Hello,

We build an eight-cylinder four-stroke diesel for trucks and generating sets, and need an injection pump for it, 1,500 a year. The pump must also draw fuel from the tank, govern the engine without any electrical supply, and let a fitter bleed the system by hand with the engine stopped.

It turns at half engine speed, anticlockwise seen from the engine. The outlets, counted from the end away from the engine, fire 1-8-7-2-6-5-4-3, 90 degrees of crankshaft apart within 1 degree. We need 150 mm³ swept per stroke at full load, 200 mm³ for starting, and up to 1,000 bar at the pump. The engine idles near 700 rpm, needs full-load fuel up to 2,100 rpm and must get none above 3,100 rpm. Feed pressure ahead of the filter must be at least 1.5 bar. We set every cylinder on the bench, so each needs its own timing adjustment and at least 5% of delivery either way.

The pump hangs from the timing case alone, at up to 5 g of vibration. The case has a 208 mm bore and six M10 threads. Looking at the pump from the engine, they lie at (-114, 4), (-46, -105), (86, -102), (112, 30), (52, 112) and (-64, 94) mm from the bore's centre, right and up. Our gear sits 38 mm inside the case face, on a 90 mm recess with four M10 screws on a 70 mm circle.

Pipe connections: injection pipes M14 x 1.5 with 60 degree cones; feed in and out M14 x 1.5; pump fuel inlet M16 x 1.5; engine oil in M10 x 1 and back M14 x 1.5.

The throttle rod has an 8 mm pin. Stop to full load should take under 40 degrees of lever. The rod may overrun full load by 25 degrees and pull with 150 N.

Please stay within 670 mm length, 140 mm either side of the shaft axis, and 32 kg. Surroundings run from -10 to 80 °C, with oil at 90 °C and road spray.

Regards

The designer's answer:

**What the engine asks of each stroke**

The camshaft turns at up to 1,050 rpm at rated speed, and an injection is due every 45 degrees of it. I take a 10 mm plunger: at 1,000 bar it pushes back with 78.5 mm² x 100 MPa = 7.9 kN. A 12 mm plunger would need less stroke but load the cam with 11.3 kN.

**Eight plungers in one row**

One plunger serving all eight outlets would have 45 degrees in which to fill and pump. My cam needs 120 degrees to raise and lower a plunger by 10 mm. Cutting the useful stroke to 1.5 mm would need a plunger of about 13 mm for starting fuel, working eight times a turn on one cam track. Two banks of four would shorten the pump but need two racks and two rows of tappets. A single row at 32 mm pitch, 35 mm across the middle, comes to 605 mm overall, so it fits without them.

The housing is A356 aluminium. It holds roughly 2 litres of metal, so iron would add some 9 kg and break the mass limit.

**Keeping 1,000 bar inside steel**

If the outlet holder screwed into the housing, up to 15 kN of sealing force (14 mm face at 1,000 bar) would pass through aluminium threads. Instead each steel barrel carries its own valve and holder, and hangs by a flange on two M8 studs. The studs see only the plunger's 7.9 kN, or 3.9 kN each. O-rings above and below the ports separate fuel from air and oil.

With closed-end thick-cylinder sums, the barrel's 10 mm bore inside 19.9 mm carries about 230 MPa. The holder is weakest at its O-ring groove, 9 mm inside 13.6 mm, with about 310 MPa. The barrel is 16MnCr5 and the holder 42CrMo4. The barrel's cross-drilled ports raise the stress locally.

Plunger and barrel have 0.003 mm of play and stay together as a pair.

**Metering, and trimming one cylinder**

A slanted edge on the plunger uncovers the port and ends delivery. A rack turns eight toothed sleeves, which turn the plungers by flats. The port closes at 2.0 mm of lift. With the rack fully out, 19.4 mm from its stop, the useful stroke is about 3.25 mm, or 255 mm³. At the stop a vertical groove faces the port and nothing is pumped.

Slots in the barrel flange let it turn 4.8 degrees each way, nearly 10% of full-load delivery. A shim under the flange sets timing: 0.1 mm shifts port closing by about 0.5 degrees of camshaft.

**Cam, roller and a shaft that must not sag**

Straight cam flanks keep contact stress down. Full-load delivery ends at 4.3 mm of lift and the flank lasts to 4.6 mm, so the 22 mm roller works on a flat. There the flank leans 29 degrees, so 8.1 kN of thrust needs 9.2 kN at the contact; over 14.8 mm that gives about 1,440 MPa. Only starting fuel runs onto the 9 mm nose. Peak torque is at most 8.1 kN x 20 mm = 160 Nm.

On end bearings alone, a 26 mm shaft core spanning 262 mm would bend about 0.6 mm under one plunger. A plain bearing under the middle prevents that, and is why the centre pitch is wider. The cams sweep 58 mm, so the shaft enters through the 62 mm end register.

**Idle and top speed from the same weights**

Centrifugal force grows about twelvefold from 350 to 1,200 pump rpm, so one spring cannot govern both. Each 0.43 kg weight first works against a light spring over 3 mm, from about 310 to 385 rpm. It then rests on a main spring preloaded to 261 N, which yields at about 1,200 rpm.

Bell cranks turn weight travel into axial travel of a bolt, and a floating lever adds this to the throttle setting. The first 3 mm of weight travel also pulls the rack back to about 15 mm at full load. Running delivery is therefore about 178 mm³; the full 255 mm³ is there only for starting. Fuel reaches zero near 1,370 rpm. If the rack is already on its stop, a drag spring lets the linkage travel on by up to 16 mm.

**A throttle rod that pulls too far**

Idle rests on a sprung pin; a harder pull pushes it home and shuts off fuel. Full load has a fixed screw. The outer lever is joined to the inner one through a torsion spring and gives way by 30 degrees beyond full load. With 150 N on the 97 mm lever, the stop arm sees about 510 N and 143 MPa at the full-load stop.

**Feed and priming**

A 22 mm piston, driven 7 mm by an eccentric on the camshaft, moves 2.7 cm³ a turn; full load uses 1.4 cm³. Its return spring makes the pressure, 65 to 90 N over 380 mm², or 1.7 to 2.4 bar, and so limits it. Mounted on the side, it leaves the bottom cover free. The 20 mm hand primer moves 13 cm³ a stroke through the same valves and screws down when idle.

**Making 1,500 a year**

The housing is gravity die cast round a sand core, which forms the cam chamber, gallery and rack tunnel. It has 2 degrees of draft and bores reached from top and bottom. The governor housing is cast the same way, and its cover without a core. The flange and feed body are sand-cast iron. Cams, tappets, barrels and plungers are hardened and ground, so their blanks need grinding stock, which isn't in the model yet. Levers are laser cut, gaskets cut on steel-rule dies, and transport caps and knob moulded.

Rolling bearings, seals, O-rings, screws, keys, check balls and the overflow valve are bought.

**Building it up**

The rack slides in from the drive end. Shims and finished barrels go in from above; sleeves, springs, plungers and tappets from below. Holders through the guide-screw holes keep the tappets up while the camshaft slides in. Centre bearing, governor housing and flange follow, then guide screws, hub and bottom cover. The weights, linkage, governor cover and feed pump come last, before bench setting.

**Check against the brief**

- Firing order: met, with the cams set for 1-8-7-2-6-5-4-3 turning anticlockwise seen from the engine. Spacing: cams at 45 degrees; the 1 degree of crankshaft is to be set with graded shims, of which only the 1 mm one is drawn so far, and tested.
- Swept delivery: met, 178 mm³ running and 255 mm³ starting. What reaches the nozzle is less, and is to be tested.
- 1,000 bar: below yield by hand sums, but fatigue isn't shown. The pulsating stress at the port edges must be worked out, and they need a pressure test in pulses.
- Speeds: met by calculation. Idle is held between about 620 and 770 engine rpm, full-load fuel lasts to 2,400, and none is left above about 2,750. The rack spring and the smaller governor parts, left out of these sums, lower the speeds by up to about a tenth, so they are to be set on the bench.
- Feed pressure: not yet secure. With the tank level with the pump I get 1.6 bar at the weakest point, since the suction valve takes 0.1 bar, but spring tolerance and pipe losses can use up the rest. Each metre of suction lift takes another 0.08 bar, so the target holds only up to about 1 m of lift at best. The feed spring must be made stronger, to suit a tank height we still have to ask you for.
- Adjustment: met, nearly 10% either way, and timing by shim.
- Lever: met, 33.5 degrees, with 30 degrees of overrun and a 9 mm hole for the rod's 8 mm pin; 150 N holds by calculation at the stop arm, while the stop screw, idle stop and welds are to be tested.
- Timing case, gear and pipe connections: met. The pilot is 208 mm f7, with six 11 mm holes at your centres; the 90 mm hub face lies 38 mm in, with four M10 on 70 mm. All pipe threads and the 60 degree cones are as you list them.
- Size: met, 605 mm long at idle, about 622 mm with the lever swung to shut-off, and 126 mm to the side.
- Mass: estimated at 29 kg, to be weighed.
- 5 g: about 1.6 kN on each upper flange stud, by calculation; the housing's aluminium ears still need a fatigue sum; to be tested.
- Temperature and spray: FKM O-rings and NBR rubber gaskets chosen to suit; to be tested.

Weak spots still open: the centre bearing is plain 6061 aluminium, not a bearing alloy; it must get a bearing lining or a better alloy, and needs an endurance run. The bottom gasket narrows to 2.2 mm beside its end screws, so the opening there needs larger corner radii. One limit I accept: matched plungers and barrels can only be replaced in pairs.

design.py (build123d, millimetres) builds the pieces and their assembly, and ends with product, the parts list, where each made piece names the folder of its shop programs. Its other words: bodies: what moves as one, the first standing still; joins: how the copies of a body hold; joints: a tree, each at 0 in the pose drawn; stops: copies that meet at the end of a range; loops: pins that close a linkage; couples: gears, screws, belts and cables; followers: pushed along until they touch; springs: their two ends; order: each copy with the way it comes from, and how far; show: about six seconds of the product at work; stands: false if it is held, hung or bolted down; mounted: what a wall, door or bench holds; along: threaded on before the wire is fixed; part_of: the larger machine; yearly: how many are made in a year; spec: the ratings, loads, sizes and flows of such a product. Part 1 of 4:

FILE: design.py
"""Eight-cylinder inline diesel injection pump with flyweight governor, feed pump and hand primer."""
from collections import namedtuple
from functools import cache
from math import acos, asin, cos, degrees, hypot, pi, radians, sin, sqrt, tan

from build123d import *

# Places count from the middle of the camshaft: x toward the drive, y to the back, z toward the outlets.
# A turned outline is a start height, then rows of (diameter, up to) or, for a cone, (diameter, diameter, up to).
# A flat outline is a list of corners (u, v) or (u, v, radius).
RIGHT, LEFT, BACK, FRONT, UP, DOWN = (1, 0, 0), (-1, 0, 0), (0, 1, 0), (0, -1, 0), (0, 0, 1), (0, 0, -1)
Holes = namedtuple("Holes", "places way d depth pitch fit", defaults=(0, False))  # with a pitch: tapped; fit: reamed or bored
AXIS_HEIGHT, DRAFT, STOCK, FINE = 117, 2, 1.5, 1.5
GASKET_SHEET, GASKET = 0.5, 0.4  # as cut, and as its screws squeeze it
RING_D = {6: 10, 8: 11.5, 10: 14, 14: 18, 16: 22, 18: 22, 26: 32, 36: 42}  # copper rings DIN 7603, by thread
RING_T = {d: 1 if d <= 10 else 1.5 if d <= 22 else 2 for d in RING_D}
PIN_FIT = 0.01  # a dowel pin is so much over its size, and a hole that grips it so much under


def polar(r, angle):
    return r * cos(radians(angle)), r * sin(radians(angle))


def swung(u, v, angle):
    c, s = polar(1, angle)
    return u * c - v * s, u * s + v * c


def pairs(spots):
    return [(side * u, *rest) for u, *rest in spots for side in (-1, 1)]


def mirrored(half):
    return half + [(-u, *rest) for u, *rest in half[::-1] if u]


# Camshaft and tappets
PITCH, CENTRE_GAP = 32, 35
ELEMENTS = sorted(side * (CENTRE_GAP / 2 + k * PITCH) for k in range(4) for side in (-1, 1))
FIRING_ORDER = (1, 8, 7, 2, 6, 5, 4, 3)
CAM_ANGLES = [22.5 - 45 * FIRING_ORDER.index(n) for n in range(1, 9)]  # noses from upright, about x
BASE_R, NOSE_R, LIFT, CAM_W = 19, 9, 10, 15
NOSE_AT = BASE_R + LIFT - NOSE_R
FLANK = degrees(acos((BASE_R - NOSE_R) / NOSE_AT))
CORE_D, CORE_FILLET, JOURNAL_D, JOURNAL_W, SHAFT_D = 26, 1.5, 30, 16, 25
FEED_X, ECCENTRIC_D, ECCENTRIC_W, THROW = ELEMENTS[1] + PITCH / 2, 37, 9, 3.5
BEARING_X, BEARING_D, BEARING_W, END_FLOAT, END_SHIM, SPIGOT_D = 131, 52, 16.25, 0.05, 1, 62  # taper roller bearing 30205; the shim sets the float
SEAT_D, CUP_SEAT_D = SHAFT_D + 0.015, BEARING_D - 0.03  # m5 and N7
TAPER, DRIVE_TAPER, GOVERNOR_TAPER = 1 / 5, (181, 208), (-162, -180)  # cones 1:5, DIN 254
DRIVE_KEY, GOVERNOR_KEY = (6, 20, 195, 7.6), (4, 12, -171, 7.5)  # parallel keys DIN 6885: width, length, middle, floor
ROLLER_D, ROLLER_W, ROLLER_BUSH_D, ROLLER_PIN, ROLLER_PIN_L, TAPPET_BORE = 22, 16, 15, 12, 25, 28
ROLLER_Z = BASE_R + ROLLER_D / 2
TAPPET_FOOT, TAPPET_TOP, TAPPET_RIM, FORK_TOP, FORK_W = 22.5, 50, 71, 41.5, ROLLER_W + 0.2  # the skirt always covers the oil inlet, and its play meters the oil
GUIDE_PIN, GUIDE_Y, GUIDE_SEAT, GUIDE_Z, TAPPET_CUP = 4, 12.3, 23.8, 55, 24.4
HELD_LIFT = LIFT + 0.3  # where the fitter's holders keep the tappets while the camshaft goes in
NOSE_LIFT = polar(NOSE_AT, 22.5)[0] + sqrt((NOSE_R + ROLLER_D / 2) ** 2 - polar(NOSE_AT, 22.5)[1] ** 2) - ROLLER_Z
LIFTS = [NOSE_LIFT if cos(radians(a)) > 0.9 else 0 for a in CAM_ANGLES]

# Pumping element
TOP, SHIM, STUD_Y, SPACER_H = 148, 1, 24, 6
FLANGE_Z, FLANGE_TOP, BARREL_TOP, FLANGE_D = TOP + SHIM, 157, 162, 65
BARREL_FLANGE = mirrored([(7, -33), (15.3, -8, 12), (15.3, 8, 12), (7, 33)])
TRIM_SLOT = (12, 9)
PLUNGER_D, PLUNGER_TOP, PORT_D, PORT_Z, SEAT_Z = 10, 119, 3, 119.5, 130
PLUNGER_PLAY = 0.003
LEAK_GROOVE, LEAK_TILT = (11.2, 104, 106), 30  # gathers the fuel that passes the plunger; a slanted drilling returns it to the gallery
LOWER_BORE, UPPER_BORE, TAIL_BORE, BAFFLE_BORE, BARREL_RINGS, GROOVE_W = 20, 25, 14, 22, (104.5, 139), 2.7
FOOT_H, NECK_D, VANE_D, VANE_W, VANE_Z, VANE_TOP = 2, 6.5, 15, 7, 66, 71
EDGE_DROP, EDGE_SLOPE, SPILL_W, SPILL_FLOOR, SPILL_Z, STOP_GROOVE_X, STOP_TURN = 3.9, 30, 3, 2, 111.8, 2.5, -54
LOWER_SEAT_T, UPPER_SEAT_T, SHOULDER_Z, SLEEVE_TOP, SLEEVE_SLOT_TOP = 3, 2, 91, 100, 81.5
FOOT_Z, SPRING_Z = TAPPET_TOP - FOOT_H - 0.2, TAPPET_TOP + LOWER_SEAT_T  # the foot has play under the seat, so that the plunger turns freely
MODULE, TEETH, BACKLASH, RACK_D, RACK_Y, RACK_Z, RACK_END, RACK_STOP, RACK_STEM = 1, 20, 0.1, 10, -13, 96.5, 132, -141, 8
RACK_SET = 12  # the rack is so far off its stop with the lever at idle and the weights at rest
SLEEVE_RATIO = degrees(2 / MODULE / TEETH)
SLEEVE_TURN = STOP_TURN + RACK_SET * SLEEVE_RATIO
RACK_GAPS, RACK_FLAT, RACK_FLAT_ENDS = range(-8, 2), 3.8, (RACK_STOP - 2, RACK_END + 1)  # the flat also vents the rack cap
VALVE_BORE, VALVE_SEAT_TOP, VALVE_FLATS, VALVE_COLLAR, VALVE_HEAD, VALVE_TOP, VALVE_LIFT = 6, 139, 4, 136.6, 141, 145, 2.5
HOLDER_AF, HOLDER_RING, CHAMBER_TOP, FILLER_HEAD, FILLER_SLOT, OUTLET_TOP = 17, 157, 164, 2.5, (2, 3.5), 199

# Housing
GOVERNOR_END, DRIVE_END, UPPER_END, BOTTOM, EAR_X, EAR_Y, EAR_TOP = -149, 153, 147.5, -41, 132, 42, 54
FACED, COVER_X, COVER_Y = (-139, 125), 138.5, 39  # the ends of the top and bottom faces; the bottom cover
COVER_POCKET = (105, 140, -42.5, 42.5, 10)  # carries the bottom face on under the drive end
WAIST_Y, GALLERY_Y, CHAMBER_Y, STUD_BOSS_Y, PLATE_Y, BOSS_Y, RIB_Y, PAD_Y = 24, 26, 36, 33, 36, 38, 40, 46
WALL = mirrored([(0, -44), (39, -42.5), (39, -37, 1), (CHAMBER_Y, -35.5, 1), (CHAMBER_Y, 14, 30), (WAIST_Y, 32, 10), (WAIST_Y, 90), (GALLERY_Y, 100), (GALLERY_Y, 142, 2), (35, 144, 1), (35, 149.5), (0, 151)])
CENTRE_RIB = mirrored([(0, -44), (RIB_Y, -42.5), (RIB_Y, 17, 34), (WAIST_Y - 2, 48), (0, 50)])
END_PLATE = mirrored([(0, -51), (48, -49, 6), (48, 134, 25), (14, 156, 10), (7, 168, 6), (0, 168.5)])
DRIVE_PLATE = mirrored([(0, 30), (40, 32), (37, 66, 30), (43, 88, 20), (PLATE_Y - 1, 104), (PLATE_Y - 1, 149.5), (0, 151)])
EARS = mirrored([(0, -50), (70, -47.5, 5), (70, -23, 10), (59, -13, 6), (65, 3, 25), (59, 17, 6), (70, 25, 10), (70, 47, 11), (38, 51), (0, 52.5)])
STUD_BOSSES = [(-122, -73), (-58, -41), (-26, 26), (41, 122)]
PORTS_Z, PORT_BOSS_D, INLET_X, PORTS_X = 123.5, 30, -97.5, (-97.5, 65.5, 97.5)
OIL_BOSS, DIMPLE_BOSS, SMALL_BOSS, END_BOSS = (-82, 67), (-112, 61), (16.5, 50), (112.5, 61)
DIMPLE_PAD, END_BOSS_CORNER = [(-126, 47, 13.5), (-99, 47, 9), (-95, 75, 4), (-126, 75, 13.5)], (110, 130, 59, 74, 2)
PORT_MOUTHS = {18.5: [(x, PORTS_Z) for x in PORTS_X], 16: [(0, PORTS_Z)], 12: [OIL_BOSS, END_BOSS, SMALL_BOSS]}  # 90 degree countersinks, by diameter
BRACKET_X, BULGE = 30.5, (-18, 89, 17)
BRACKET = mirrored([(0, 119, 7), (27, 102, 8), (33.5, 55, 6), (21, 55, 3), (19, 65, 3)])
BRACKET_WINDOW = mirrored([(0, 98, 4), (7, 104.5, 2), (23, 97, 3), (26.5, 70, 2.5)])
FEED_PAD = mirrored([(0, 44), (8, 44, 7.5), (8, 26, 5), (27, 16, 22), (27, -8, 20), (24, -17, 5), (30, -25, 5), (30, -34.5, 5)])
FEED_STUDS, FEED_SPIGOT_D, PAD_RING = [(0, 36), (-22, -27), (22, -27)], 20, (32, 3, 1.5)
DOMES, DOME_Z, WALL_RIBS = (-97.5, -33.5, 33.5, 97.5), 36, (-25, 88)
CHAMBER_R, OPENING_Y, CHAMBER_X, GALLERY, GALLERY_Z = 30.5, 28, 127, (31, 17), 114
LEAD_INS = ((UPPER_BORE, TOP), (LOWER_BORE, GALLERY_Z))  # 30 degree cones that ease the O-rings in
LEAD, LEAD_L = 1.2, 1  # the other bores that take an O-ring widen so much over so long
CENTRE_W, CENTRE_Y, CENTRE_SEAT, CENTRE_SCREW_Z, CENTRE_RECESS = 13, 25, 35, -25, (18, 2.5, -10, -38)
COVER_SCREWS, COVER_T = [(x, y) for x, in pairs([(36.5,), (97.5,)]) for y in (-37, 37)], 2
BOTTOM_SCREWS = COVER_SCREWS + pairs([(132.5, -24), (132.5, 24)])
GOVERNOR_SCREWS, EAR_SCREW = pairs([(27, 112), (31, 38), (33, -30)]), (0, 160.5)
FLANGE_STUDS, FLANGE_BOLTS = pairs([(56, 34)]), pairs([(56, -34)])
NAME_PLATE, NAME_AT, RIVETS_Z = (22, 44, 0.5), (124, 124.5), (-17.5, 17.5)
RACK_BUSH_D, OVERFLOW_X, OIL_RETURN = 14, 97.5, (97.5, -6)


def on_front(y, spots):
    return [(x, -y, z) for x, z in spots]


def on_end(x, spots):
    return [(x, y, z) for y, z in spots]


HOUSING_HOLES = {
    "tappet bores": Holes([(x, 0, BOTTOM) for x in ELEMENTS], UP, TAPPET_BORE, TAPPET_RIM + LIFT + 5 - BOTTOM, fit=True),
    "room for the springs": Holes([(x, 0, BOTTOM) for x in ELEMENTS], UP, TAPPET_BORE - 0.4, SHOULDER_Z - BOTTOM),
    "room for the sleeves": Holes([(x, 0, BOTTOM) for x in ELEMENTS], UP, 23, SLEEVE_TOP + 1 - BOTTOM),
    "cover screws": Holes([(x, y, BOTTOM) for x, y in BOTTOM_SCREWS], UP, 6, 12, 1),
    "upper barrel seats": Holes([(x, 0, TOP) for x in ELEMENTS], DOWN, UPPER_BORE, 22, fit=True),
    "lower barrel seats": Holes([(x, 0, TOP) for x in ELEMENTS], DOWN, LOWER_BORE, 50, fit=True),
    "barrel studs": Holes([(x, y, TOP) for x in ELEMENTS for y in (-STUD_Y, STUD_Y)], DOWN, 8, 17, 1.25),
    "governor register": Holes([(GOVERNOR_END, 0, 0)], RIGHT, SPIGOT_D, 24, fit=True),
    "rack bush": Holes([(GOVERNOR_END, RACK_Y, RACK_Z)], RIGHT, RACK_BUSH_D, 22, fit=True),
    "governor screws": Holes(on_end(GOVERNOR_END, GOVERNOR_SCREWS + [EAR_SCREW]), RIGHT, 6, 12, 1),
    "flange register": Holes([(DRIVE_END, 0, 0)], LEFT, SPIGOT_D, 28, fit=True),
    "rack cap": Holes([(UPPER_END, RACK_Y, RACK_Z)], LEFT, RACK_BUSH_D, 22, fit=True),
    "flange studs": Holes(on_end(DRIVE_END, FLANGE_STUDS), LEFT, 11, 23),
    "flange bolts": Holes(on_end(DRIVE_END, FLANGE_BOLTS), LEFT, 13.5, 23),
    "fuel ports": Holes(on_front(BOSS_Y, [(x, PORTS_Z) for x in PORTS_X]), BACK, 16, 12, FINE),  # M16 x 1.5, DIN 3852; all ports but the two inlets end blind
    "fuel inlet": Holes([(INLET_X, -BOSS_Y, PORTS_Z)], BACK, 6, 26),
    "middle port": Holes([(0, -BOSS_Y, PORTS_Z)], BACK, 12, 10, FINE),
    "oil ports": Holes(on_front(BOSS_Y, [OIL_BOSS, END_BOSS]), BACK, 10, 9, 1),  # M10 x 1, DIN 3852
    "oil inlet": Holes(on_front(BOSS_Y, [OIL_BOSS]), BACK, 3, 28),
    "bracket screw": Holes(on_front(BOSS_Y, [SMALL_BOSS]), BACK, 8, 10, 1.25),
    "feed pump register": Holes([(FEED_X, -PAD_Y, 0)], BACK, FEED_SPIGOT_D, 20, fit=True),
    "spare pad": Holes([(-FEED_X, -PAD_Y, 0)], BACK, 19, 8),
    "feed pump studs": Holes(on_front(PAD_Y, [(FEED_X + x, z) for x, z in FEED_STUDS]), BACK, 6, 10, 1),
    "rivets": Holes(on_front(PLATE_Y, [(NAME_AT[0], NAME_AT[1] + z) for z in RIVETS_Z]), BACK, 2, 6),
    "centre screws": Holes([(0, -CENTRE_SEAT, CENTRE_SCREW_Z)], BACK, 8, 2 * CENTRE_SEAT + 2, fit=True),
    "guide screws": Holes([(x, GUIDE_SEAT, GUIDE_Z) for x in ELEMENTS], FRONT, 6, 12, 1),  # first they take the tappet holders
    "oil return": Holes([(OIL_RETURN[0], PAD_Y, OIL_RETURN[1])], FRONT, 14, 21.5, FINE),  # M14 x 1.5, DIN 3852; it sets the oil level
    "overflow valve": Holes([(OVERFLOW_X, BOSS_Y, PORTS_Z)], FRONT, 14, 13, FINE),
    "overflow": Holes([(OVERFLOW_X, BOSS_Y, PORTS_Z)], FRONT, 6, 26),
}

# Drive end
FLANGE_BACK, FLANGE_FACE, PILOT_D, PILOT_END, PILOT_RING, SEAL_X, SEAL_D, SEAL_W = 158, 174, 208, 187, 180, 166, 40, 7
LUGS, LUG_R, FLANGE_R = [(-114, 4), (-46, -105), (86, -102), (112, 30), (52, 112), (-64, 94)], 12, 110
BOLT_BOSS = [FLANGE_FACE - 1, (28, 26, 183)]  # keeps the bolts' holes blind
HUB_END, HUB_D, HUB_PCD, SHAFT_END, NUT_END, NUT_SLOT, NUT_TURN = 212, 90, 70, 232, 255, (4, 17), 35
FLANGE_HOLES = {
    "engine bolts": Holes(on_end(FLANGE_BACK, LUGS), RIGHT, 11, 18),
    "studs": Holes(on_end(DRIVE_END, FLANGE_STUDS), RIGHT, 10, 13, 1.5),
    "bolts": Holes(on_end(DRIVE_END, FLANGE_BOLTS), RIGHT, 12, 20, 1.75),
}

# Governor cases
CASE_FRONT, JOINT, CASE_WALL, CASE_FLOOR, CASE_PLATE, DRUM_R, BOX_Y, BOX_TOP, CREST = GOVERNOR_END - GASKET, -250, 5, -160, -161, 85, 42, 153, 169
COVER_FACE, COVER_SEAT, COVER_REAR, LUG_FACE, GUIDE_FACE, BUSH_FACE, BAND_Y = JOINT - GASKET, -260, -314, -302, -338, -39.5, 54
CASE_SCREWS = pairs([(49, 122), (60, 68), (73, 53), (59, -67)])
ACCESS_TILT, ACCESS_R, ACCESS_D, WEIGHT_X = 42, 95, 46, -203
ACCESS_WAY = (0, -sin(radians(ACCESS_TILT)), cos(radians(ACCESS_TILT)))
ACCESS_AT, ACCESS_ABOVE = ((WEIGHT_X, r * ACCESS_WAY[1], r * ACCESS_WAY[2]) for r in (ACCESS_R, ACCESS_R + 3))
SPINE = [(-255, 152), (COVER_REAR, 149, 11), (COVER_REAR, 97, 3), (-337, 93, 11), (-337, 18, 11), (-321, -8, 20), (-305, -42, 11), (-255, -46)]
DOME = [(-255, 82), (-274, 80, 18), (-294, 60, 30), (-305, 20), (-305, 0), (-255, 0)]
DOME_INSIDE = [(-240, 78.5), (-272, 75.2, 13), (-289.5, 57.5, 25), (-300, 19), (-300, 0), (-240, 0)]
REAR_PLUG, DRAIN_SCREW = (-14, 118), (-317, -14, -26)
CREST_PLAN = [(-256, 1), (-256, -16), (-243, -16, 4), (-224, -26, 22), (-203, -14, 14), (-198, -4, 3), (-180, -3), (-180, 1)]
COVER_PAD, COVER_PAD_END = (-41, -30, 94, 112, 3), -286
COVER_DOWELS, DOWEL_D, DOWEL_L = [(0, -DRUM_R), (BOX_Y, 100)], 4, 14  # they keep the slider's guide in line with the camshaft

# Governor works
WEIGHT_D, WEIGHT_IN, WEIGHT_FLOOR, WEIGHT_OUT, WEIGHT_LIFT, WEIGHT_GROOVE, WEIGHT_POCKET = 52, 18, 24, 62, 10, 35, 30
IDLE_LIFT, STUD_SHOULDER, SKIRT_R, CAP_R = 3, 55, 58, 65  # the idle spring alone holds the first of the lift
SEAT_R = WEIGHT_FLOOR + IDLE_LIFT + 2
CRANK_X, CRANK_R, WEIGHT_ARM, BOLT_ARM, CRANK_T, TOE_D, TOE_ROOM = -46, 40, 25, 30, 6, 8, 4.15
PIVOT_D, CLIP_D, CLIP_T, CLIP_OUTSIDE = 6, 5, 0.7, 11  # every pivot is a headed pin with an E-clip, DIN 6799
CRANK_TILT = degrees(asin(WEIGHT_LIFT / 2 / WEIGHT_ARM))
BOLT_TRAVEL = WEIGHT_LIFT * BOLT_ARM / WEIGHT_ARM
BOLT_X = WEIGHT_X + CRANK_X - BOLT_TRAVEL / 2
CARRIER_D, CARRIER_REAR, CARRIER_FLOOR, CARRIER_FLATS, CARRIER_SLOT_R, CARRIER_Y, BOLT_BORE = 40, -32.5, 18, WEIGHT_D / 2 + 0.5, 27, 10, 14
CARRIER_ARMS = mirrored([(0, -27.5), (46, -27.5, 3), (46, -53, 6), (33, -53, 6), (33, CARRIER_REAR, 3), (0, CARRIER_REAR)])
SLIDER_FRONT, SLIDER_FLAT, SLIDER_BACK = -281, 10, 6
SWIVEL_X, SWIVEL_BORE, SWIVEL_D, SWIVEL_W, SNAP_RING = -290, 8, 16, 5, (13.3, 16.8, 1)  # ball bearing 688, which takes the governor's thrust
SLIDER_WINDOW = (SWIVEL_X - 4, SWIVEL_X + 1, 3)  # from, to, floor; it lets in the bolt's clip, and oil
FOOT_PIVOT, TOP_PIVOT, LEVER_T, SIDE_PLAY = (-304, 0), (-267, 118), 4, 0.15
FLOATING_Y = -SLIDER_FLAT - SIDE_PLAY
LINK_Y = FLOATING_Y - LEVER_T
YOKE, YOKE_BORE, RACK_EYE, DRAG_L, DRAG = (16, 12, 27), 6, (RACK_SET - 192, 112), 40, 16  # the yoke gives way by DRAG when the rack is on its stop
YOKE_ENDS = (RACK_EYE[0] - YOKE[0] / 2, RACK_EYE[0] + YOKE[0] / 2)
DRAG_END, BUSH_END = YOKE_ENDS[0] - DRAG_L, GOVERNOR_END - 3
CONTROL, ARM_L, ARM_ANGLE, SHAFT_SEAT, SHAFT_FLATS, CONTROL_BORE, PLATE_T = (-313, 67), 15, -74, 11, 9, 14, 5
SHUT_OFF, FULL_LOAD = -19.5, 14  # the lever's swing from idle
ARM_PIN = tuple(a + b for a, b in zip(CONTROL, polar(ARM_L, ARM_ANGLE)))
ARM_Y, STOP_ARM_Y, STOP_LEVER_Y = -25.5, -44, -68

# Control lever
LEAN, LEVER_Y, OUTER_T, TAB_U, TAB_V, TAB_W, TAB_L = -7.5, -93, 3, -17, -44, 12, 13
LEVER = [(-9.5, -106, 7), (9.5, -106, 7), (10.5, -53, 3), (16, -51, 3), (16.5, 15, 6), (23, 26, 14), (21, 47, 15), (-3, 50, 16), (-14, 39, 15), (-27, 34, 7), (-25, 21, 7), (-13.5, 16, 8), (-14, -50), (-10, -54, 3)]
WINDOW = [(-2, 17, 2), (11, 17, 2), (11, 36, 2), (6.5, 37, 1.5), (6.5, 27.5, 1), (1.5, 27.5, 1), (1.5, 39, 1.5), (-2, 39, 2), (-7, 26, 2), (-7, 20, 2)]
ROD_HOLE, EAR_HOLE = (0, -97), (-18.5, 28)
COIL_R, COIL_WIRE, COIL_PITCH, COIL_LEG, COIL_OVER, COIL_Y = 15.5, 3, 3.8, 47, 15, -76
FINGER, NOSES, NOSE_D, SPRING_POST = (-4, 23), ((-19, 19), (-8.5, -28)), 12, swung(COIL_R + COIL_WIRE / 2 + 3, -36, -COIL_OVER)
BREAK_OVER = degrees(asin(4 / hypot(*FINGER)) + asin(8 / hypot(*FINGER)))
IDLE_NOSE, SHUT_NOSE, FULL_NOSE = (tuple(a + b for a, b in zip(CONTROL, swung(*NOSES[k], LEAN + turn))) for k, turn in ((0, 0), (0, SHUT_OFF), (1, FULL_LOAD)))
STOP_Y, STOPS_Z = STOP_ARM_Y - PLATE_T / 2, (90.5, FULL_NOSE[1])
IDLE_COLLAR, IDLE_FLOOR, IDLE_PIN_D, IDLE_AF = -294.5, -257.5, 6, 11  # the idle stop: a sprung pin, which a harder pull pushes home to shut off
IDLE_STROKE = SHUT_NOSE[0] - IDLE_NOSE[0]

CASE_HOLES = {
    "cover screws": Holes(on_end(JOINT, CASE_SCREWS), RIGHT, 6, 13, 1),
    "open ends of the lowest lugs": Holes(on_end(JOINT, CASE_SCREWS[-2:]), RIGHT, 5, 28),
    "dowels": Holes(on_end(JOINT, COVER_DOWELS), RIGHT, DOWEL_D - PIN_FIT, DOWEL_L / 2 + 0.5, fit=True),
    "housing screws": Holes(on_end(CASE_FRONT, GOVERNOR_SCREWS + [EAR_SCREW]), LEFT, 6.6, 13),
    "rack": Holes([(CASE_FRONT, RACK_Y, RACK_Z)], LEFT, 20, 13),
    "bearing seat": Holes([(-BEARING_X, 0, 0)], LEFT, CUP_SEAT_D, BEARING_W, fit=True),
    "plug seat": Holes([ACCESS_ABOVE], tuple(-v for v in ACCESS_WAY), ACCESS_D + 1, 4 + RING_T[36]),
    "plug": Holes([ACCESS_AT], tuple(-v for v in ACCESS_WAY), 36, 22, FINE),
}
COVER_HOLES = {
    "screws": Holes(on_end(COVER_FACE, CASE_SCREWS), LEFT, 6.6, 11),
    "guide plug": Holes([(GUIDE_FACE, 0, 0)], RIGHT, 18, 25, FINE),
    "rear plug": Holes([(COVER_REAR - 1, *REAR_PLUG)], RIGHT, 18, 16, FINE),
    "drain screw": Holes([DRAIN_SCREW], RIGHT, 6, 16, 1),
    "dowels": Holes(on_end(COVER_FACE, COVER_DOWELS), LEFT, DOWEL_D + 0.02, 9, fit=True),
    "idle spring": Holes([(LUG_FACE, STOP_Y, STOPS_Z[0])], RIGHT, 9, IDLE_FLOOR - LUG_FACE),
    "idle screw": Holes([(LUG_FACE, STOP_Y, STOPS_Z[0])], RIGHT, 10, 10, 1),
    "stop screw": Holes([(LUG_FACE, STOP_Y, STOPS_Z[1])], RIGHT, 6, 14, 1),
    "bush seat": Holes([(CONTROL[0], BUSH_FACE - 3, CONTROL[1])], BACK, 25, 3),
    "bush": Holes([(CONTROL[0], BUSH_FACE, CONTROL[1])], BACK, 18, 16, fit=True),
    "hole in the lug": Holes([(-290, -BAND_Y, 87)], BACK, 6, 2),
}

# Feed pump, from the middle of its joint face
FEED_Y, FEED_FLANGE, FEED_FRONT, TOWER_X, TOWER_Y, TOWER_TOP, INLET_END, OUTLET_END, OUTLET_Z = -PAD_Y - GASKET, 8, -57.5, 26.5, -38, 29, 53, -45, -3
FEED_OUTLINE = mirrored([(0, 45), (7, 44, 6), (32, 0, 10), (30, -35, 7)])
PISTON_D, PISTON_Y, PISTON_L, PISTON_FLOOR, ROD_D, FEED_NOSE, PLUG_POCKET = 22, -11, 16, 4, 8, 14.5, -60
BALL_D, BALL_BORE, BALL_SEAT, SUCTION_Z, PRESSURE_Z, BALL_SPRING, PASSAGE_TILT = 10, 11, 7, 8, 7, 10, 40
BALL_RISE, BALL_GRIP = sqrt(BALL_D**2 - BALL_SEAT**2) / 2, 4
BALL_LIFT, BALL_POCKET = 2, 8  # the pocket holds the pressure valve's spring, and its rim stops the ball
BALL_STOP = PRESSURE_Z - BALL_RISE - BALL_LIFT - sqrt(BALL_D**2 - BALL_POCKET**2) / 2
PRIMER_Z, PRIMER_TOP, PRIMER_BORE, PRIMER_FLOOR, PRIMER_AF, PRIMER_HEX, PRIMER_STROKE = TOWER_TOP + RING_T[16], 102, 20, 38, 27, 45, 42
GLAND_Z, GLAND_TOP, KNOB_Z, KNOB_D, KNOB_H, KNOB_RIBS = 94, 104, 105, 44, 7, 36
LOCK_D, LOCK_L = 10, 4  # the rod screws down on M10 x 1 and presses the piston's cone into the passage
TOWERS = [(x, TOWER_Y, TOWER_TOP) for x in (-TOWER_X, TOWER_X)]
FEED_HOLES = {
    "plug": Holes([(0, FEED_FRONT, 0)], BACK, 26, 16, FINE),
    "spring chamber": Holes([(0, FEED_FRONT, 0)], BACK, 24.5, 23.5),
    "piston bore": Holes([(0, FEED_FRONT, 0)], BACK, PISTON_D, 48.5, fit=True),
    "rod guide": Holes([(0, FEED_NOSE, 0)], FRONT, ROD_D, 27, fit=True),
    "studs": Holes(on_front(0, FEED_STUDS), FRONT, 6.6, 11),
    "nut seats": Holes(on_front(FEED_FLANGE + 4, FEED_STUDS), BACK, 14, 4),
    "valve threads": Holes(TOWERS, DOWN, 16, 12, FINE),  # primer thread M16 x 1.5
    "pressure valve": Holes(TOWERS[:1], DOWN, BALL_BORE, TOWER_TOP - BALL_STOP, fit=True),
    "spring pocket": Holes(TOWERS[:1], DOWN, BALL_POCKET, TOWER_TOP - PRESSURE_Z + BALL_RISE + BALL_GRIP + BALL_SPRING),
    "suction valve": Holes(TOWERS[1:], DOWN, BALL_BORE, TOWER_TOP - SUCTION_Z, fit=True),
    "suction seat": Holes(TOWERS[1:], DOWN, BALL_SEAT, TOWER_TOP + 2),
    "inlet": Holes([(INLET_END, TOWER_Y, 0)], LEFT, 14, 12, FINE),  # M14 x 1.5, DIN 3852
    "inlet passage": Holes([(INLET_END, TOWER_Y, 0)], LEFT, 6, INLET_END - TOWER_X),
    "outlet": Holes([(OUTLET_END, TOWER_Y, OUTLET_Z)], RIGHT, 14, 12, FINE),
}
FEED_PASSAGES = [Holes([(side * (TOWER_X + 4), TOWER_Y, TOWER_TOP)], (-side * sin(radians(PASSAGE_TILT)), 0, -cos(radians(PASSAGE_TILT))), 4, 34) for side in (-1, 1)]
BACK_MOUTH, BACK_WAY, STOPPER_D = Vector(6, 0, -12.5), Vector(-32.5, -38, 7.5).normalized(), 5  # joins the back of the piston to the outlet; a pressed ball shuts its mouth
FEED_PASSAGES += [Holes([tuple(BACK_MOUTH - 4 * BACK_WAY)], tuple(BACK_WAY), STOPPER_D - 0.05, 53, fit=True)]

# Coil springs: wire, outside, active coils, free length, fitted length
PLUNGER_SPRING = (2.8, 24, 5.25, 47.5, SHOULDER_Z - UPPER_SEAT_T - SPRING_Z)
LIFTED_SPRING = (*PLUNGER_SPRING[:4], PLUNGER_SPRING[4] - NOSE_LIFT)
VALVE_SPRING = (1.1, 8, 8, 26, CHAMBER_TOP - FILLER_HEAD - VALVE_HEAD)
IDLE_SPRING = (2.2, 29, 3, 38.5, SKIRT_R - WEIGHT_FLOOR)
GOVERNOR_SPRING = (3.2, 24, 5.5, 48.5, CAP_R - SEAT_R)
DRAG_SPRING = (1.2, 10, 14, 52, DRAG_L)
RACK_SPRING = (0.6, 10, 10, 50, BUSH_END - YOKE_ENDS[1])  # takes up the play of the linkage, and draws a loose rack to stop
IDLE_STOP_SPRING = (1.4, 8.5, 14, 43, IDLE_FLOOR - IDLE_COLLAR - 2)
FEED_SPRING = (1.8, 16, 10, 63, PISTON_Y - PISTON_FLOOR - PLUG_POCKET)
CHECK_SPRING = (0.45, 7, 8, 12, BALL_SPRING)  # opens at 0.1 bar

# Turned outlines of the pumping element
TAPPET = [TAPPET_FOOT, (TAPPET_BORE - 1, TAPPET_BORE - 0.04, TAPPET_FOOT + 0.5), (TAPPET_BORE - 0.04, TAPPET_RIM)]
TAPPET_INSIDE = [FOOT_Z, (19, TAPPET_TOP), (TAPPET_CUP, TAPPET_RIM)]
ROLLER = [0, (ROLLER_D - 0.6, ROLLER_D, 0.6), (ROLLER_D, ROLLER_W - 0.6), (ROLLER_D, ROLLER_D - 0.6, ROLLER_W)]
ROLLER_BORE = [0, (ROLLER_BUSH_D, ROLLER_W)]
ROLLER_BUSH, ROLLER_BUSH_BORE = [0, (ROLLER_BUSH_D - 0.04, ROLLER_W)], [0, (ROLLER_PIN + 0.05, ROLLER_W)]  # it floats between roller and pin
AXLE_D = ROLLER_PIN + 0.015  # n5, pressed into the tappet
AXLE = [0, (ROLLER_PIN - 1, AXLE_D, 0.5), (AXLE_D, ROLLER_PIN_L - 0.5), (AXLE_D, ROLLER_PIN - 1, ROLLER_PIN_L)]  # its ends stay inside the tappet's skirt
PLUNGER = [FOOT_Z, (10, FOOT_Z + FOOT_H), (NECK_D, VANE_Z), (VANE_D, VANE_TOP), (9, 73), (PLUNGER_D - PLUNGER_PLAY, PLUNGER_TOP)]
SLEEVE = [VANE_Z, (16.5, SHOULDER_Z + 0.2), (MODULE * (TEETH + 2), SLEEVE_TOP)]
SLEEVE_BORE = [VANE_Z, (10.5, SLEEVE_SLOT_TOP + 1), (TAIL_BORE, SLEEVE_TOP)]
BARREL = [83, (TAIL_BORE - 0.06, SLEEVE_TOP + 0.8), (18.5, LOWER_BORE - 0.1, 103), (LOWER_BORE - 0.1, BARREL_RINGS[0]), (16.8, BARREL_RINGS[0] + GROOVE_W), (LOWER_BORE - 0.1, SEAT_Z - 4), (BAFFLE_BORE + 0.04, SEAT_Z),
          (UPPER_BORE - 0.1, BARREL_RINGS[1]), (21.8, BARREL_RINGS[1] + GROOVE_W), (UPPER_BORE - 0.1, FLANGE_Z), (FLANGE_D, FLANGE_TOP), (28, 22, BARREL_TOP)]
BARREL_BORE = [83, (PLUNGER_D + 1, PLUNGER_D, 83.5), (PLUNGER_D, LEAK_GROOVE[1]), LEAK_GROOVE[::2], (PLUNGER_D, SEAT_Z),
               (14.5, 137.5), (16, HOLDER_RING), (16.8, BARREL_TOP - LEAD_L), (16.8, 16.8 + LEAD, BARREL_TOP)]
BAFFLE, BAFFLE_INSIDE = [115.5, (24, SEAT_Z)], [115.5, (BAFFLE_BORE, SEAT_Z)]
VALVE_SEAT, VALVE_SEAT_BORE = [SEAT_Z, (14.2, VALVE_SEAT_TOP)], [SEAT_Z, (VALVE_BORE, 138.3), (VALVE_BORE, 7.4, VALVE_SEAT_TOP)]
VALVE = [131, (VALVE_BORE - 0.02, 138.29), (VALVE_BORE - 0.02, 8, 139.3), (8, VALVE_HEAD), (5.4, VALVE_TOP)]
FILLER = [VALVE_TOP + VALVE_LIFT, (5.4, CHAMBER_TOP - FILLER_HEAD), (8.7, CHAMBER_TOP)]
HOLDER = [VALVE_SEAT_TOP, (14, 16, VALVE_SEAT_TOP + 1), (16, HOLDER_RING), (13.6, HOLDER_RING + GROOVE_W), (16.7, 162.6),  # its ground end seals on the valve seat
          (16.7, 20, 163.5), (20, 185), (20, HOLDER_AF - 0.2, 186), (11.6, 189), (14, 198), (14, 12, OUTLET_TOP)]  # outlet M14 x 1.5
HOLDER_BORE = [VALVE_SEAT_TOP, (9, CHAMBER_TOP), (3, 195), (3, 7.6, OUTLET_TOP)]  # 60 degree cone, ISO 2974
CAP, CAP_INSIDE = [188, (17.5, 17.1, 199), (17.1, 14.5, 200.5)], [188, (14.5, 14.2, 195.5), (14.2, 13.8, 196), (13.8, OUTLET_TOP)]  # stretched over the outlet thread
SPACER, SPACER_BORE = [0, (18, SPACER_H)], [0, (8.5, SPACER_H)]
RACK_BUSH, RACK_BUSH_BORE = [0, (13.4, RACK_BUSH_D + 0.05, 1), (RACK_BUSH_D + 0.05, RACK_STOP - GOVERNOR_END), (17, RACK_STOP - BUSH_END)], [0, (RACK_STEM, RACK_STOP - BUSH_END)]  # the rack stops on it
RACK_CAP, RACK_CAP_BORE = [0, (13.4, RACK_BUSH_D + 0.05, 1), (RACK_BUSH_D + 0.05, 20), (18, 29)], [0, (RACK_D, 26)]

# Turned outlines along the camshaft
DISCS = sorted([(x, CAM_W, 2 * (BASE_R + LIFT) + 1) for x in ELEMENTS] + [(FEED_X, ECCENTRIC_W, ECCENTRIC_D + 2 * THROW + 1)])
NECKS = [(a + u / 2, b - v / 2, JOURNAL_D - 0.06 if a < 0 < b else CORE_D) for (a, u, _), (b, v, _) in zip(DISCS, DISCS[1:])]  # from, to, diameter
CAMS_END = ELEMENTS[-1] + CAM_W / 2
CAMSHAFT_REAR = [GOVERNOR_TAPER[1], (20 - TAPER * 18, 20, GOVERNOR_TAPER[0]), (20, -149), (SEAT_D, -BEARING_X), (31, -CAMS_END)]
CAMSHAFT_NOSE = [(31, BEARING_X - END_SHIM), (SEAT_D, 149), (SEAT_D, SHAFT_D - 0.05, 151), (SHAFT_D - 0.05, DRIVE_TAPER[0]), (SHAFT_D - 0.05, SHAFT_D - 0.05 - TAPER * 27, DRIVE_TAPER[1]), (15.6, 211), (18, SHAFT_END - 1), (18, 16, SHAFT_END)]
CAMSHAFT = CAMSHAFT_REAR + [(CORE_D - 2, CAMS_END)] + CAMSHAFT_NOSE
CAMSHAFT_SCREW = Holes([(GOVERNOR_TAPER[1], 0, 0)], RIGHT, 8, 18, 1.25)
FLANGE_REAR = [BEARING_X, (SPIGOT_D - 2, SPIGOT_D - 0.04, 133), (SPIGOT_D - 0.04, 145), (58.8, 145 + GROOVE_W), (SPIGOT_D - 0.04, DRIVE_END)]
FLANGE_PILOT = [FLANGE_FACE, (PILOT_D - 0.08, PILOT_RING), (203.2, PILOT_RING + 4), (PILOT_D - 0.08, 186), (PILOT_D - 0.08, PILOT_D - 2, PILOT_END)]  # pilot 208 f7
FLANGE_BORE = [BEARING_X, (CUP_SEAT_D, BEARING_X + BEARING_W + END_FLOAT), (44, 160), (35, SEAL_X), (SEAL_D, FLANGE_FACE)]
HUB = [DRIVE_TAPER[0], (44, 46, 182), (46, 200), (HUB_D - 2, HUB_D, 201), (HUB_D, HUB_END - 1), (HUB_D, HUB_D - 2, HUB_END)]
HUB_BORE = [DRIVE_TAPER[0], (SHAFT_D - 0.05, SHAFT_D - 0.05 - TAPER * 31, HUB_END)]
HUB_KEYWAY, HUB_HOLES = 13.9, Holes([(*polar(HUB_PCD / 2, 45 + 90 * k), HUB_END) for k in range(4)], DOWN, 10, 16, 1.5)  # for the engine's gear
DRIVE_NUT, DRIVE_NUT_BORE = [HUB_END, (31, 224), (31, 27, 226), (22, 238), (21, NUT_END - 1), (21, 19, NUT_END)], [HUB_END, (18, 234), (18 - FINE, 236.5), (12.5, NUT_END)]

# Turned outlines of the governor
CARRIER_NOSE = GOVERNOR_TAPER[0] - WEIGHT_X
CARRIER_BORE = [CARRIER_REAR, (BOLT_BORE, CARRIER_FLOOR), (9, 22), (20 - TAPER * 19, 20, CARRIER_NOSE)]
CARRIER_KEYWAY = (25, 12.5)
CARRIER_HOLES = [Holes([(0, 0, side * WEIGHT_IN)], (0, 0, -side), 8, 15, 1.25) for side in (1, -1)] + [Holes([(CRANK_X, -CARRIER_Y, z) for z in (-CRANK_R, CRANK_R)], BACK, PIVOT_D, 22, fit=True)]
CARRIER_VENT, WEIGHT_VENT = Holes([(7, -CARRIER_D / 2, 0)], BACK, 4, 15), Holes([(0, -WEIGHT_D / 2, WEIGHT_FLOOR + 2.5)], BACK, 4, 13)  # let the oil out
WEIGHT = [WEIGHT_IN, (WEIGHT_D, WEIGHT_GROOVE - TOE_ROOM), (33, WEIGHT_GROOVE + TOE_ROOM), (WEIGHT_D, WEIGHT_OUT - 2), (WEIGHT_D, WEIGHT_D - 4, WEIGHT_OUT)]
WEIGHT_BORE = [WEIGHT_IN, (10, WEIGHT_FLOOR), (WEIGHT_POCKET, WEIGHT_OUT)]
WEIGHT_STUD = [7.3, (6.6, 8, 8), (8, 16), (6.2, WEIGHT_IN), (9.94, STUD_SHOULDER), (6.2, STUD_SHOULDER + 2), (8, 77.3), (8, 6.6, 78)]
GOVERNOR_SEAT = [SEAT_R - 2, (24, SEAT_R), (16, CAP_R - WEIGHT_LIFT + IDLE_LIFT)]
GOVERNOR_SEAT_BORE = [GOVERNOR_SEAT[0], (10.1, STUD_SHOULDER), (8.3, GOVERNOR_SEAT[-1][-1])]
SPRING_CAP, SPRING_CAP_BORE = [SKIRT_R, (WEIGHT_POCKET - 0.6, CAP_R + 3)], [SKIRT_R, (25, CAP_R), (8.2, CAP_R + 3)]
SLIDING_BOLT = [SWIVEL_X - 2.5, (SWIVEL_BORE - 0.2, SWIVEL_X - CLIP_T - 0.05), (CLIP_D, SWIVEL_X), (SWIVEL_BORE + 0.008, SWIVEL_X + SWIVEL_W), (10.4, SLIDER_FRONT + 2), (13, BOLT_X - 7),
                (26, BOLT_X - TOE_ROOM), (10, BOLT_X + TOE_ROOM), (26, BOLT_X + 7), (BOLT_BORE - 0.06, -216), (BOLT_BORE - 0.06, 12, -215)]
SLIDER = [-343, (6.5, 7.94, -342), (7.94, -311), (22, SLIDER_FRONT)]
SLIDER_BORE = [SLIDER_WINDOW[0], (13.5, SWIVEL_X), (SWIVEL_D - 0.01, SWIVEL_X + SWIVEL_W), (SNAP_RING[1], SWIVEL_X + SWIVEL_W + SNAP_RING[2] + 0.1), (SWIVEL_D - 0.01, SLIDER_FRONT)]
SLIDER_VENT = (3, -313)  # a flat on the stem vents the guide plug
GUIDE_PLUG = [-350, (21, 26, -348.5), (26, GUIDE_FACE - RING_T[18]), (15.6, -336), (18, -325), (18, 16, -324), (16, -316)]
GUIDE_PLUG_BORE, PLUG_AF = [-346, (8, -316)], 22
PIVOT_GRIP, CRANK_GRIP = 2 * LEVER_T + 3 * SIDE_PLAY, 2 * CARRIER_Y + 3 * SIDE_PLAY  # a third crank pin holds the floating lever's foot
PIVOT_PIN, CRANK_PIN = ([-1.5, (9, 0), (PIVOT_D - 0.03, grip), (CLIP_D, grip + CLIP_T + 0.05), (PIVOT_D - 0.03, grip + 2), (PIVOT_D - 0.03, CLIP_D, grip + 2.5)] for grip in (PIVOT_GRIP, CRANK_GRIP))
ACCESS_PLUG, ACCESS_SOCKET = [-13, (34, 36, -12), (36, -3), (33.6, 0), (ACCESS_D, 2.5), (ACCESS_D, ACCESS_D - 1, 3)], (17, 9)
SHAFT_BUSH = [-ARM_Y + 0.2, (17.4, 18.06, 26.7), (18.06, -BUSH_FACE), (24, -STOP_ARM_Y - 0.2)]

SHAFT_BUSH_BORE = [SHAFT_BUSH[0], (CONTROL_BORE, SHAFT_BUSH[-1][-1] - LEAD_L), (CONTROL_BORE, CONTROL_BORE + LEAD, SHAFT_BUSH[-1][-1])]
SHAFT_RING = 33
CONTROL_SHAFT = [15, (6.6, 8, 15.7), (8, -ARM_Y - PLATE_T), (6.2, -ARM_Y - PLATE_T + 2), (SHAFT_SEAT, -ARM_Y), (CONTROL_BORE - 0.1, SHAFT_RING), (11.6, SHAFT_RING + 2),
                 (CONTROL_BORE - 0.1, -STOP_ARM_Y), (SHAFT_SEAT, -STOP_ARM_Y + PLATE_T - 0.5), (8, 92), (6.2, 94.5), (8, 107.3), (8, 6.6, 108)]
IDLE_SCREW, IDLE_SCREW_BORE = [-313.5, (IDLE_AF, 13, -313), (13, -310.5), (8.6, -309), (10, IDLE_COLLAR - 0.6), (10, 8.8, IDLE_COLLAR)], [-313.5, (IDLE_PIN_D + 0.1, IDLE_COLLAR)]
IDLE_PIN = [IDLE_NOSE[0] + NOSE_D / 2, (IDLE_PIN_D, IDLE_COLLAR), (8.6, IDLE_COLLAR + 2), (5, IDLE_FLOOR - IDLE_STROKE)]
LEVER_SLEEVE = [-STOP_ARM_Y + PLATE_T, (20, -STOP_LEVER_Y - 4), (26, -STOP_LEVER_Y), (24, -LEVER_Y - 0.15), (11.9, -LEVER_Y + OUTER_T + 0.15)]
LEVER_SLEEVE_BORE = [LEVER_SLEEVE[0], (8.3, LEVER_SLEEVE[-1][-1])]
FINGER_PIN = [-STOP_LEVER_Y - 4, (10, -LEVER_Y - 1), (6, -LEVER_Y + OUTER_T)]

# Turned outlines of the feed pump
ROD_L = -FEED_Y - PISTON_Y - (ECCENTRIC_D / 2 - THROW)
ROD_RING = 27
PUSH_ROD = [0, (12, 3), (ROD_D - 0.02, ROD_RING), (5.6, ROD_RING + 2), (ROD_D - 0.02, ROD_L)]
PISTON, PISTON_BORE = [0, (21, PISTON_D - 0.03, 0.5), (PISTON_D - 0.03, PISTON_L)], [PISTON_FLOOR, (17, PISTON_L)]
FEED_PLUG, FEED_PLUG_AF = [43.5, (24, 26, 44.5), (26, 57), (23.6, -FEED_FRONT + RING_T[26]), (38, 66.8), (38, 31.5, 68.5)], 32
FEED_PLUG_BORE = [FEED_PLUG[0], (17, -PLUG_POCKET)]
VALVE_PLUG = [PRESSURE_Z, (BALL_BORE - 0.03, 19), (14, 16, 20), (16, 28), (13.6, PRIMER_Z), (26, 38), (21.8, 45.5), (21.8, 20, 46.5)]
VALVE_PLUG_BORE, VALVE_PLUG_PORT = [PRESSURE_Z, (BALL_SEAT, 19)], Holes([(0, -6, 16.5)], BACK, 4, 12)
PRIMER = [19, (14, 16, 20), (16, 28), (13.6, PRIMER_Z), (31, PRIMER_TOP - 7), (30, PRIMER_TOP - 6), (31, PRIMER_TOP - 1), (31, 29, PRIMER_TOP)]
PRIMER_INSIDE = [PRIMER[0], (8, SUCTION_Z + BALL_RISE + BALL_GRIP + BALL_SPRING), (5, PRIMER_FLOOR), (PRIMER_BORE, 88.5), (PRIMER_BORE, PRIMER_BORE + LEAD, 89.5), (27 - FINE, 92), (27, PRIMER_TOP)]
GLAND = [GLAND_Z, (25, 27, 95), (27, 99), (24.6, PRIMER_TOP), (29, GLAND_TOP)]
GLAND_BORE = [GLAND_Z, (8.2, 96.5), (LOCK_D - 1, 98.4), (LOCK_D, GLAND_TOP)]
PRIMER_RING, PISTON_TOP = PRIMER_FLOOR + 4, GLAND_Z - PRIMER_STROKE
PRIMER_PISTON = [PRIMER_FLOOR - 1, (3, 6, PRIMER_FLOOR + 0.5), (PRIMER_BORE - 0.2, PRIMER_RING), (PRIMER_BORE - 3.2, PRIMER_RING + GROOVE_W), (PRIMER_BORE - 0.2, PISTON_TOP)]
PISTON_THREAD = Holes([(0, 0, PISTON_TOP)], DOWN, 6, 8.6, 1)
PRIMER_ROD = [PISTON_TOP - 7, (4.8, 6, PISTON_TOP - 6.4), (6, PISTON_TOP - 1.5), (4.6, PISTON_TOP), (8, GLAND_TOP - LOCK_L - 0.6), (LOCK_D - 1.2, LOCK_D, GLAND_TOP - LOCK_L),
              (LOCK_D, KNOB_Z - 0.6), (LOCK_D, LOCK_D - 1.2, KNOB_Z), (6.08, KNOB_Z + KNOB_H - 2)]  # knurled for the knob


# Features that many pieces share
def corners(rows):
    """A turned outline as (diameter, height) corners."""
    z, out = rows[0], []
    for *ds, to in rows[1:]:
        out += [p for p in ((ds[0], z), (ds[-1], to)) if p not in out[-1:]]
        z = to
    return out


def flat(outline):
    with BuildSketch() as sketch:
        Polygon(*(p[:2] for p in outline), align=None)
        for u, v, r in (p for p in outline if len(p) > 2):
            fillet(sketch.vertices().sort_by_distance((u, v, 0))[0], r)
    face = sketch.sketch.face()
    return face if face.normal_at().Z > 0 else -face


def spin(rows, at=Plane.XY, mode=Mode.ADD):
    points = [(d / 2, z) for d, z in corners(rows)]
    section = flat([(0, points[0][1]), *points, (0, points[-1][1])])
    revolve(Plane(at.origin, at.x_dir, -at.y_dir) * section, Axis(at.origin, at.z_dir), mode=mode)


def turned(outside, bore=None, hexagon=None):
    with BuildPart() as part:
        spin(outside)
        if bore:
            spin(bore, mode=Mode.SUBTRACT)
        if hexagon:
            with BuildSketch(Plane.XY.offset(outside[0])):
                RegularPolygon(hexagon / 2, 6, major_radius=False)
            extrude(amount=outside[-1][-1] - outside[0], mode=Mode.INTERSECT)
    return part.part


def drill(*sets):
    """Plain and tapped holes; a tap drill goes three pitches further."""
    tools = [turned([-0.5, (h.d, h.depth)] + [(h.d - h.pitch, h.depth + 3 * h.pitch)] * bool(h.pitch)) for h in sets]
    add([tool.moved(Location(Plane(place, z_dir=h.way))) for h, tool in zip(sets, tools) for place in h.places], mode=Mode.SUBTRACT)


def countersink(places, way, mouth, angle=90):
    """A cone at the mouth of each hole, 3 deep."""
    slope = 2 * tan(radians(angle / 2))
    add([turned([-0.2, (mouth + 0.2 * slope, mouth - 3 * slope, 3)]).moved(Location(Plane(place, z_dir=way))) for place in places], mode=Mode.SUBTRACT)


def block(xs, ys, zs):
    return Solid.make_box(*(abs(b - a) for a, b in (xs, ys, zs)), Plane((min(xs), min(ys), min(zs))))


def cut(*boxes):
    add([block(*box) for box in boxes], mode=Mode.SUBTRACT)


def plate(face, thickness):
    with BuildPart() as part:
        extrude(face, thickness, dir=UP)
    return part.part


def wall(face, x0, x1):
    """A wall across the pump, with draft toward front and back."""
    lean = 100 * tan(radians(DRAFT))
    with BuildPart() as part:
        extrude(Plane.YZ.offset(x0) * face, x1 - x0)
        extrude(flat([(x0, 0), (x0 + lean, -100), (x1 - lean, -100), (x1, 0), (x1 - lean, 100), (x0 + lean, 100)]), 200, both=True, mode=Mode.INTERSECT)
    return part.part


def pad(face, root, top, edge=1, foot=3):
    """A cast pad on the front, with draft, a round edge and a blend at its root."""
    with BuildPart() as part:
        extrude(Plane.XZ.offset(top) * face, root - top - 0.3, taper=-2 * DRAFT)
        if edge:
            fillet(part.faces().sort_by(Axis.Y)[0].edges(), edge)
        if foot:
            rim, ground = part.faces().sort_by(Axis.Y)[-1].edges(), block((-400, 400), (0.3 - root, 9 - root), (-200, 200))
            add(ground)
            fillet([e for e in part.edges() if any((e @ 0.5 - r @ 0.5).length < 0.01 for r in rim)], foot)
            add(ground, mode=Mode.SUBTRACT)
    return part.part


def disc(at, d):
    return Face(Wire.make_circle(d / 2, Plane((*at, 0))))


def oblong(u0, u1, v0, v1, r):
    return flat([(u0, v0, r), (u1, v0, r), (u1, v1, r), (u0, v1, r)])


def bead(a, b, r):
    """A round rib from a to b with domed ends."""
    length = (Vector(b) - Vector(a)).length
    with BuildPart() as part:
        with BuildSketch(Plane.XZ):
            with Locations((0, length / 2)):
                SlotCenterToCenter(length, 2 * r, rotation=90)
            split(bisect_by=Plane.YZ)
        revolve(axis=Axis.Z)
    return part.part.moved(Location(Plane(a, x_dir=BACK if a[1] > 0 else FRONT, z_dir=Vector(b) - Vector(a)) * Rot(0, 0, 180)))


# Housing and drive
@cache
def housing_casting():
    bosses = [pad(oblong(a, b, 120, 145, 8), GALLERY_Y, STUD_BOSS_Y, edge=3) for a, b in STUD_BOSSES]
    floor = Plane((0, *WALL[0]), z_dir=(0, WALL[1][1] - WALL[0][1], WALL[1][0]))
    bosses += [bead((x, y, BOTTOM - 5), (x, y, -27), 7).split(floor) for x, y in COVER_SCREWS if y < 0]
    bosses += [pad(oblong(-146, -125, z - 7.5, z + 7.5, 7), WAIST_Y, 7 - y, edge=5, foot=0) for y, z in GOVERNOR_SCREWS if y < 0]
    ports = [pad(disc((x, PORTS_Z), PORT_BOSS_D), GALLERY_Y, BOSS_Y + 1, edge=0) for x in (0, *PORTS_X)]
    window = Solid.extrude_taper(Plane.XZ.offset(WAIST_Y - 1) * flat(BRACKET_WINDOW), (0, -22, 0), -DRAFT)
    dimple = turned([-5, (9, 18, 0.1)]).moved(Location(Plane((DIMPLE_BOSS[0], 2 - BOSS_Y, DIMPLE_BOSS[1]), z_dir=FRONT)))
    pads = [pad(disc(spot, d), WAIST_Y, BOSS_Y + 1, edge=0) for spot, d in ((OIL_BOSS, 26), (SMALL_BOSS, 19), (END_BOSS, 26))]
    pads += [pad(flat(FEED_PAD), WAIST_Y, PAD_Y + 1, edge=0, foot=0).moved(Pos(x, 0, 0)) for x in (FEED_X, -FEED_X)]
    pads += [pad(oblong(*END_BOSS_CORNER), WAIST_Y, BOSS_Y - 0.5, edge=0, foot=0)]
    pads += [pad(flat(DIMPLE_PAD), WAIST_Y, BOSS_Y - 2).cut(dimple), pad(flat(BRACKET), WAIST_Y, PAD_Y - 2).cut(window).moved(Pos(BRACKET_X, 0, 0))]
    pads += [pad(oblong(112, 146, 102, 149, 2), GALLERY_Y, PLATE_Y, edge=0, foot=0), pad(oblong(106, 130, -42, -28, 2), CHAMBER_Y, RIB_Y + 1, foot=0)]
    pads += [pad(oblong(-146, -125, z - 6, z + 6, 5.5), WAIST_Y, 30, edge=4, foot=0) for z in (62, 127)]
    ribs = [Solid.make_sphere(14, Plane((x, -22, DOME_Z), x_dir=BACK)) for x in DOMES] + [bead((x, -22, 40), (x, -22, 80), 6) for x in WALL_RIBS]
    ribs += [bead((-138, -35, 2), (124, -35, 2), 3.5), bead((-123, -32, BOTTOM + 6), (-123, -32, -18), 10), bead((122, -35, -15), (122, -35, 15), 6.5)]
    rear = [pad(disc(OIL_RETURN, 24), CHAMBER_Y - 2, PAD_Y + 1, edge=0, foot=0), pad(oblong(-123, 123, GUIDE_Z - 9, GUIDE_Z + 9, 8), WAIST_Y, GUIDE_SEAT + 2, edge=0, foot=0)]
    with BuildPart() as part:
        extrude(Plane.YZ.offset(-143) * flat(WALL), 275)
        extrude(Plane.YZ.offset(-143) * disc(BULGE[:2], 2 * BULGE[2]), 275)
        add([wall(flat(END_PLATE), GOVERNOR_END - 2 * STOCK, -140), wall(flat(DRIVE_PLATE), 127, UPPER_END + 2 * STOCK), wall(flat(EARS), 128, DRIVE_END + 4), wall(flat(CENTRE_RIB), -13, 13)])
        add(bosses + [boss.mirror(Plane.XZ) for boss in [*bosses, ports[-1], *rear]] + ribs)
        add(ports + pads)
        w, deep, z0, z1 = CENTRE_RECESS
        for side in (-1, 1):
            extrude(Plane.XZ.offset(side * RIB_Y) * flat([(-w / 2, z0, 4), (-w / 2, z1, 8), (w / 2, z1, 8), (w / 2, z0, 4)]), deep, both=True, mode=Mode.SUBTRACT)
        d, w, deep = PAD_RING
        add(make_ring(d - w, d + w, 2 * deep).moved(Location(Plane((-FEED_X, deep - PAD_Y, 0), z_dir=FRONT))), mode=Mode.SUBTRACT)
    return part.part
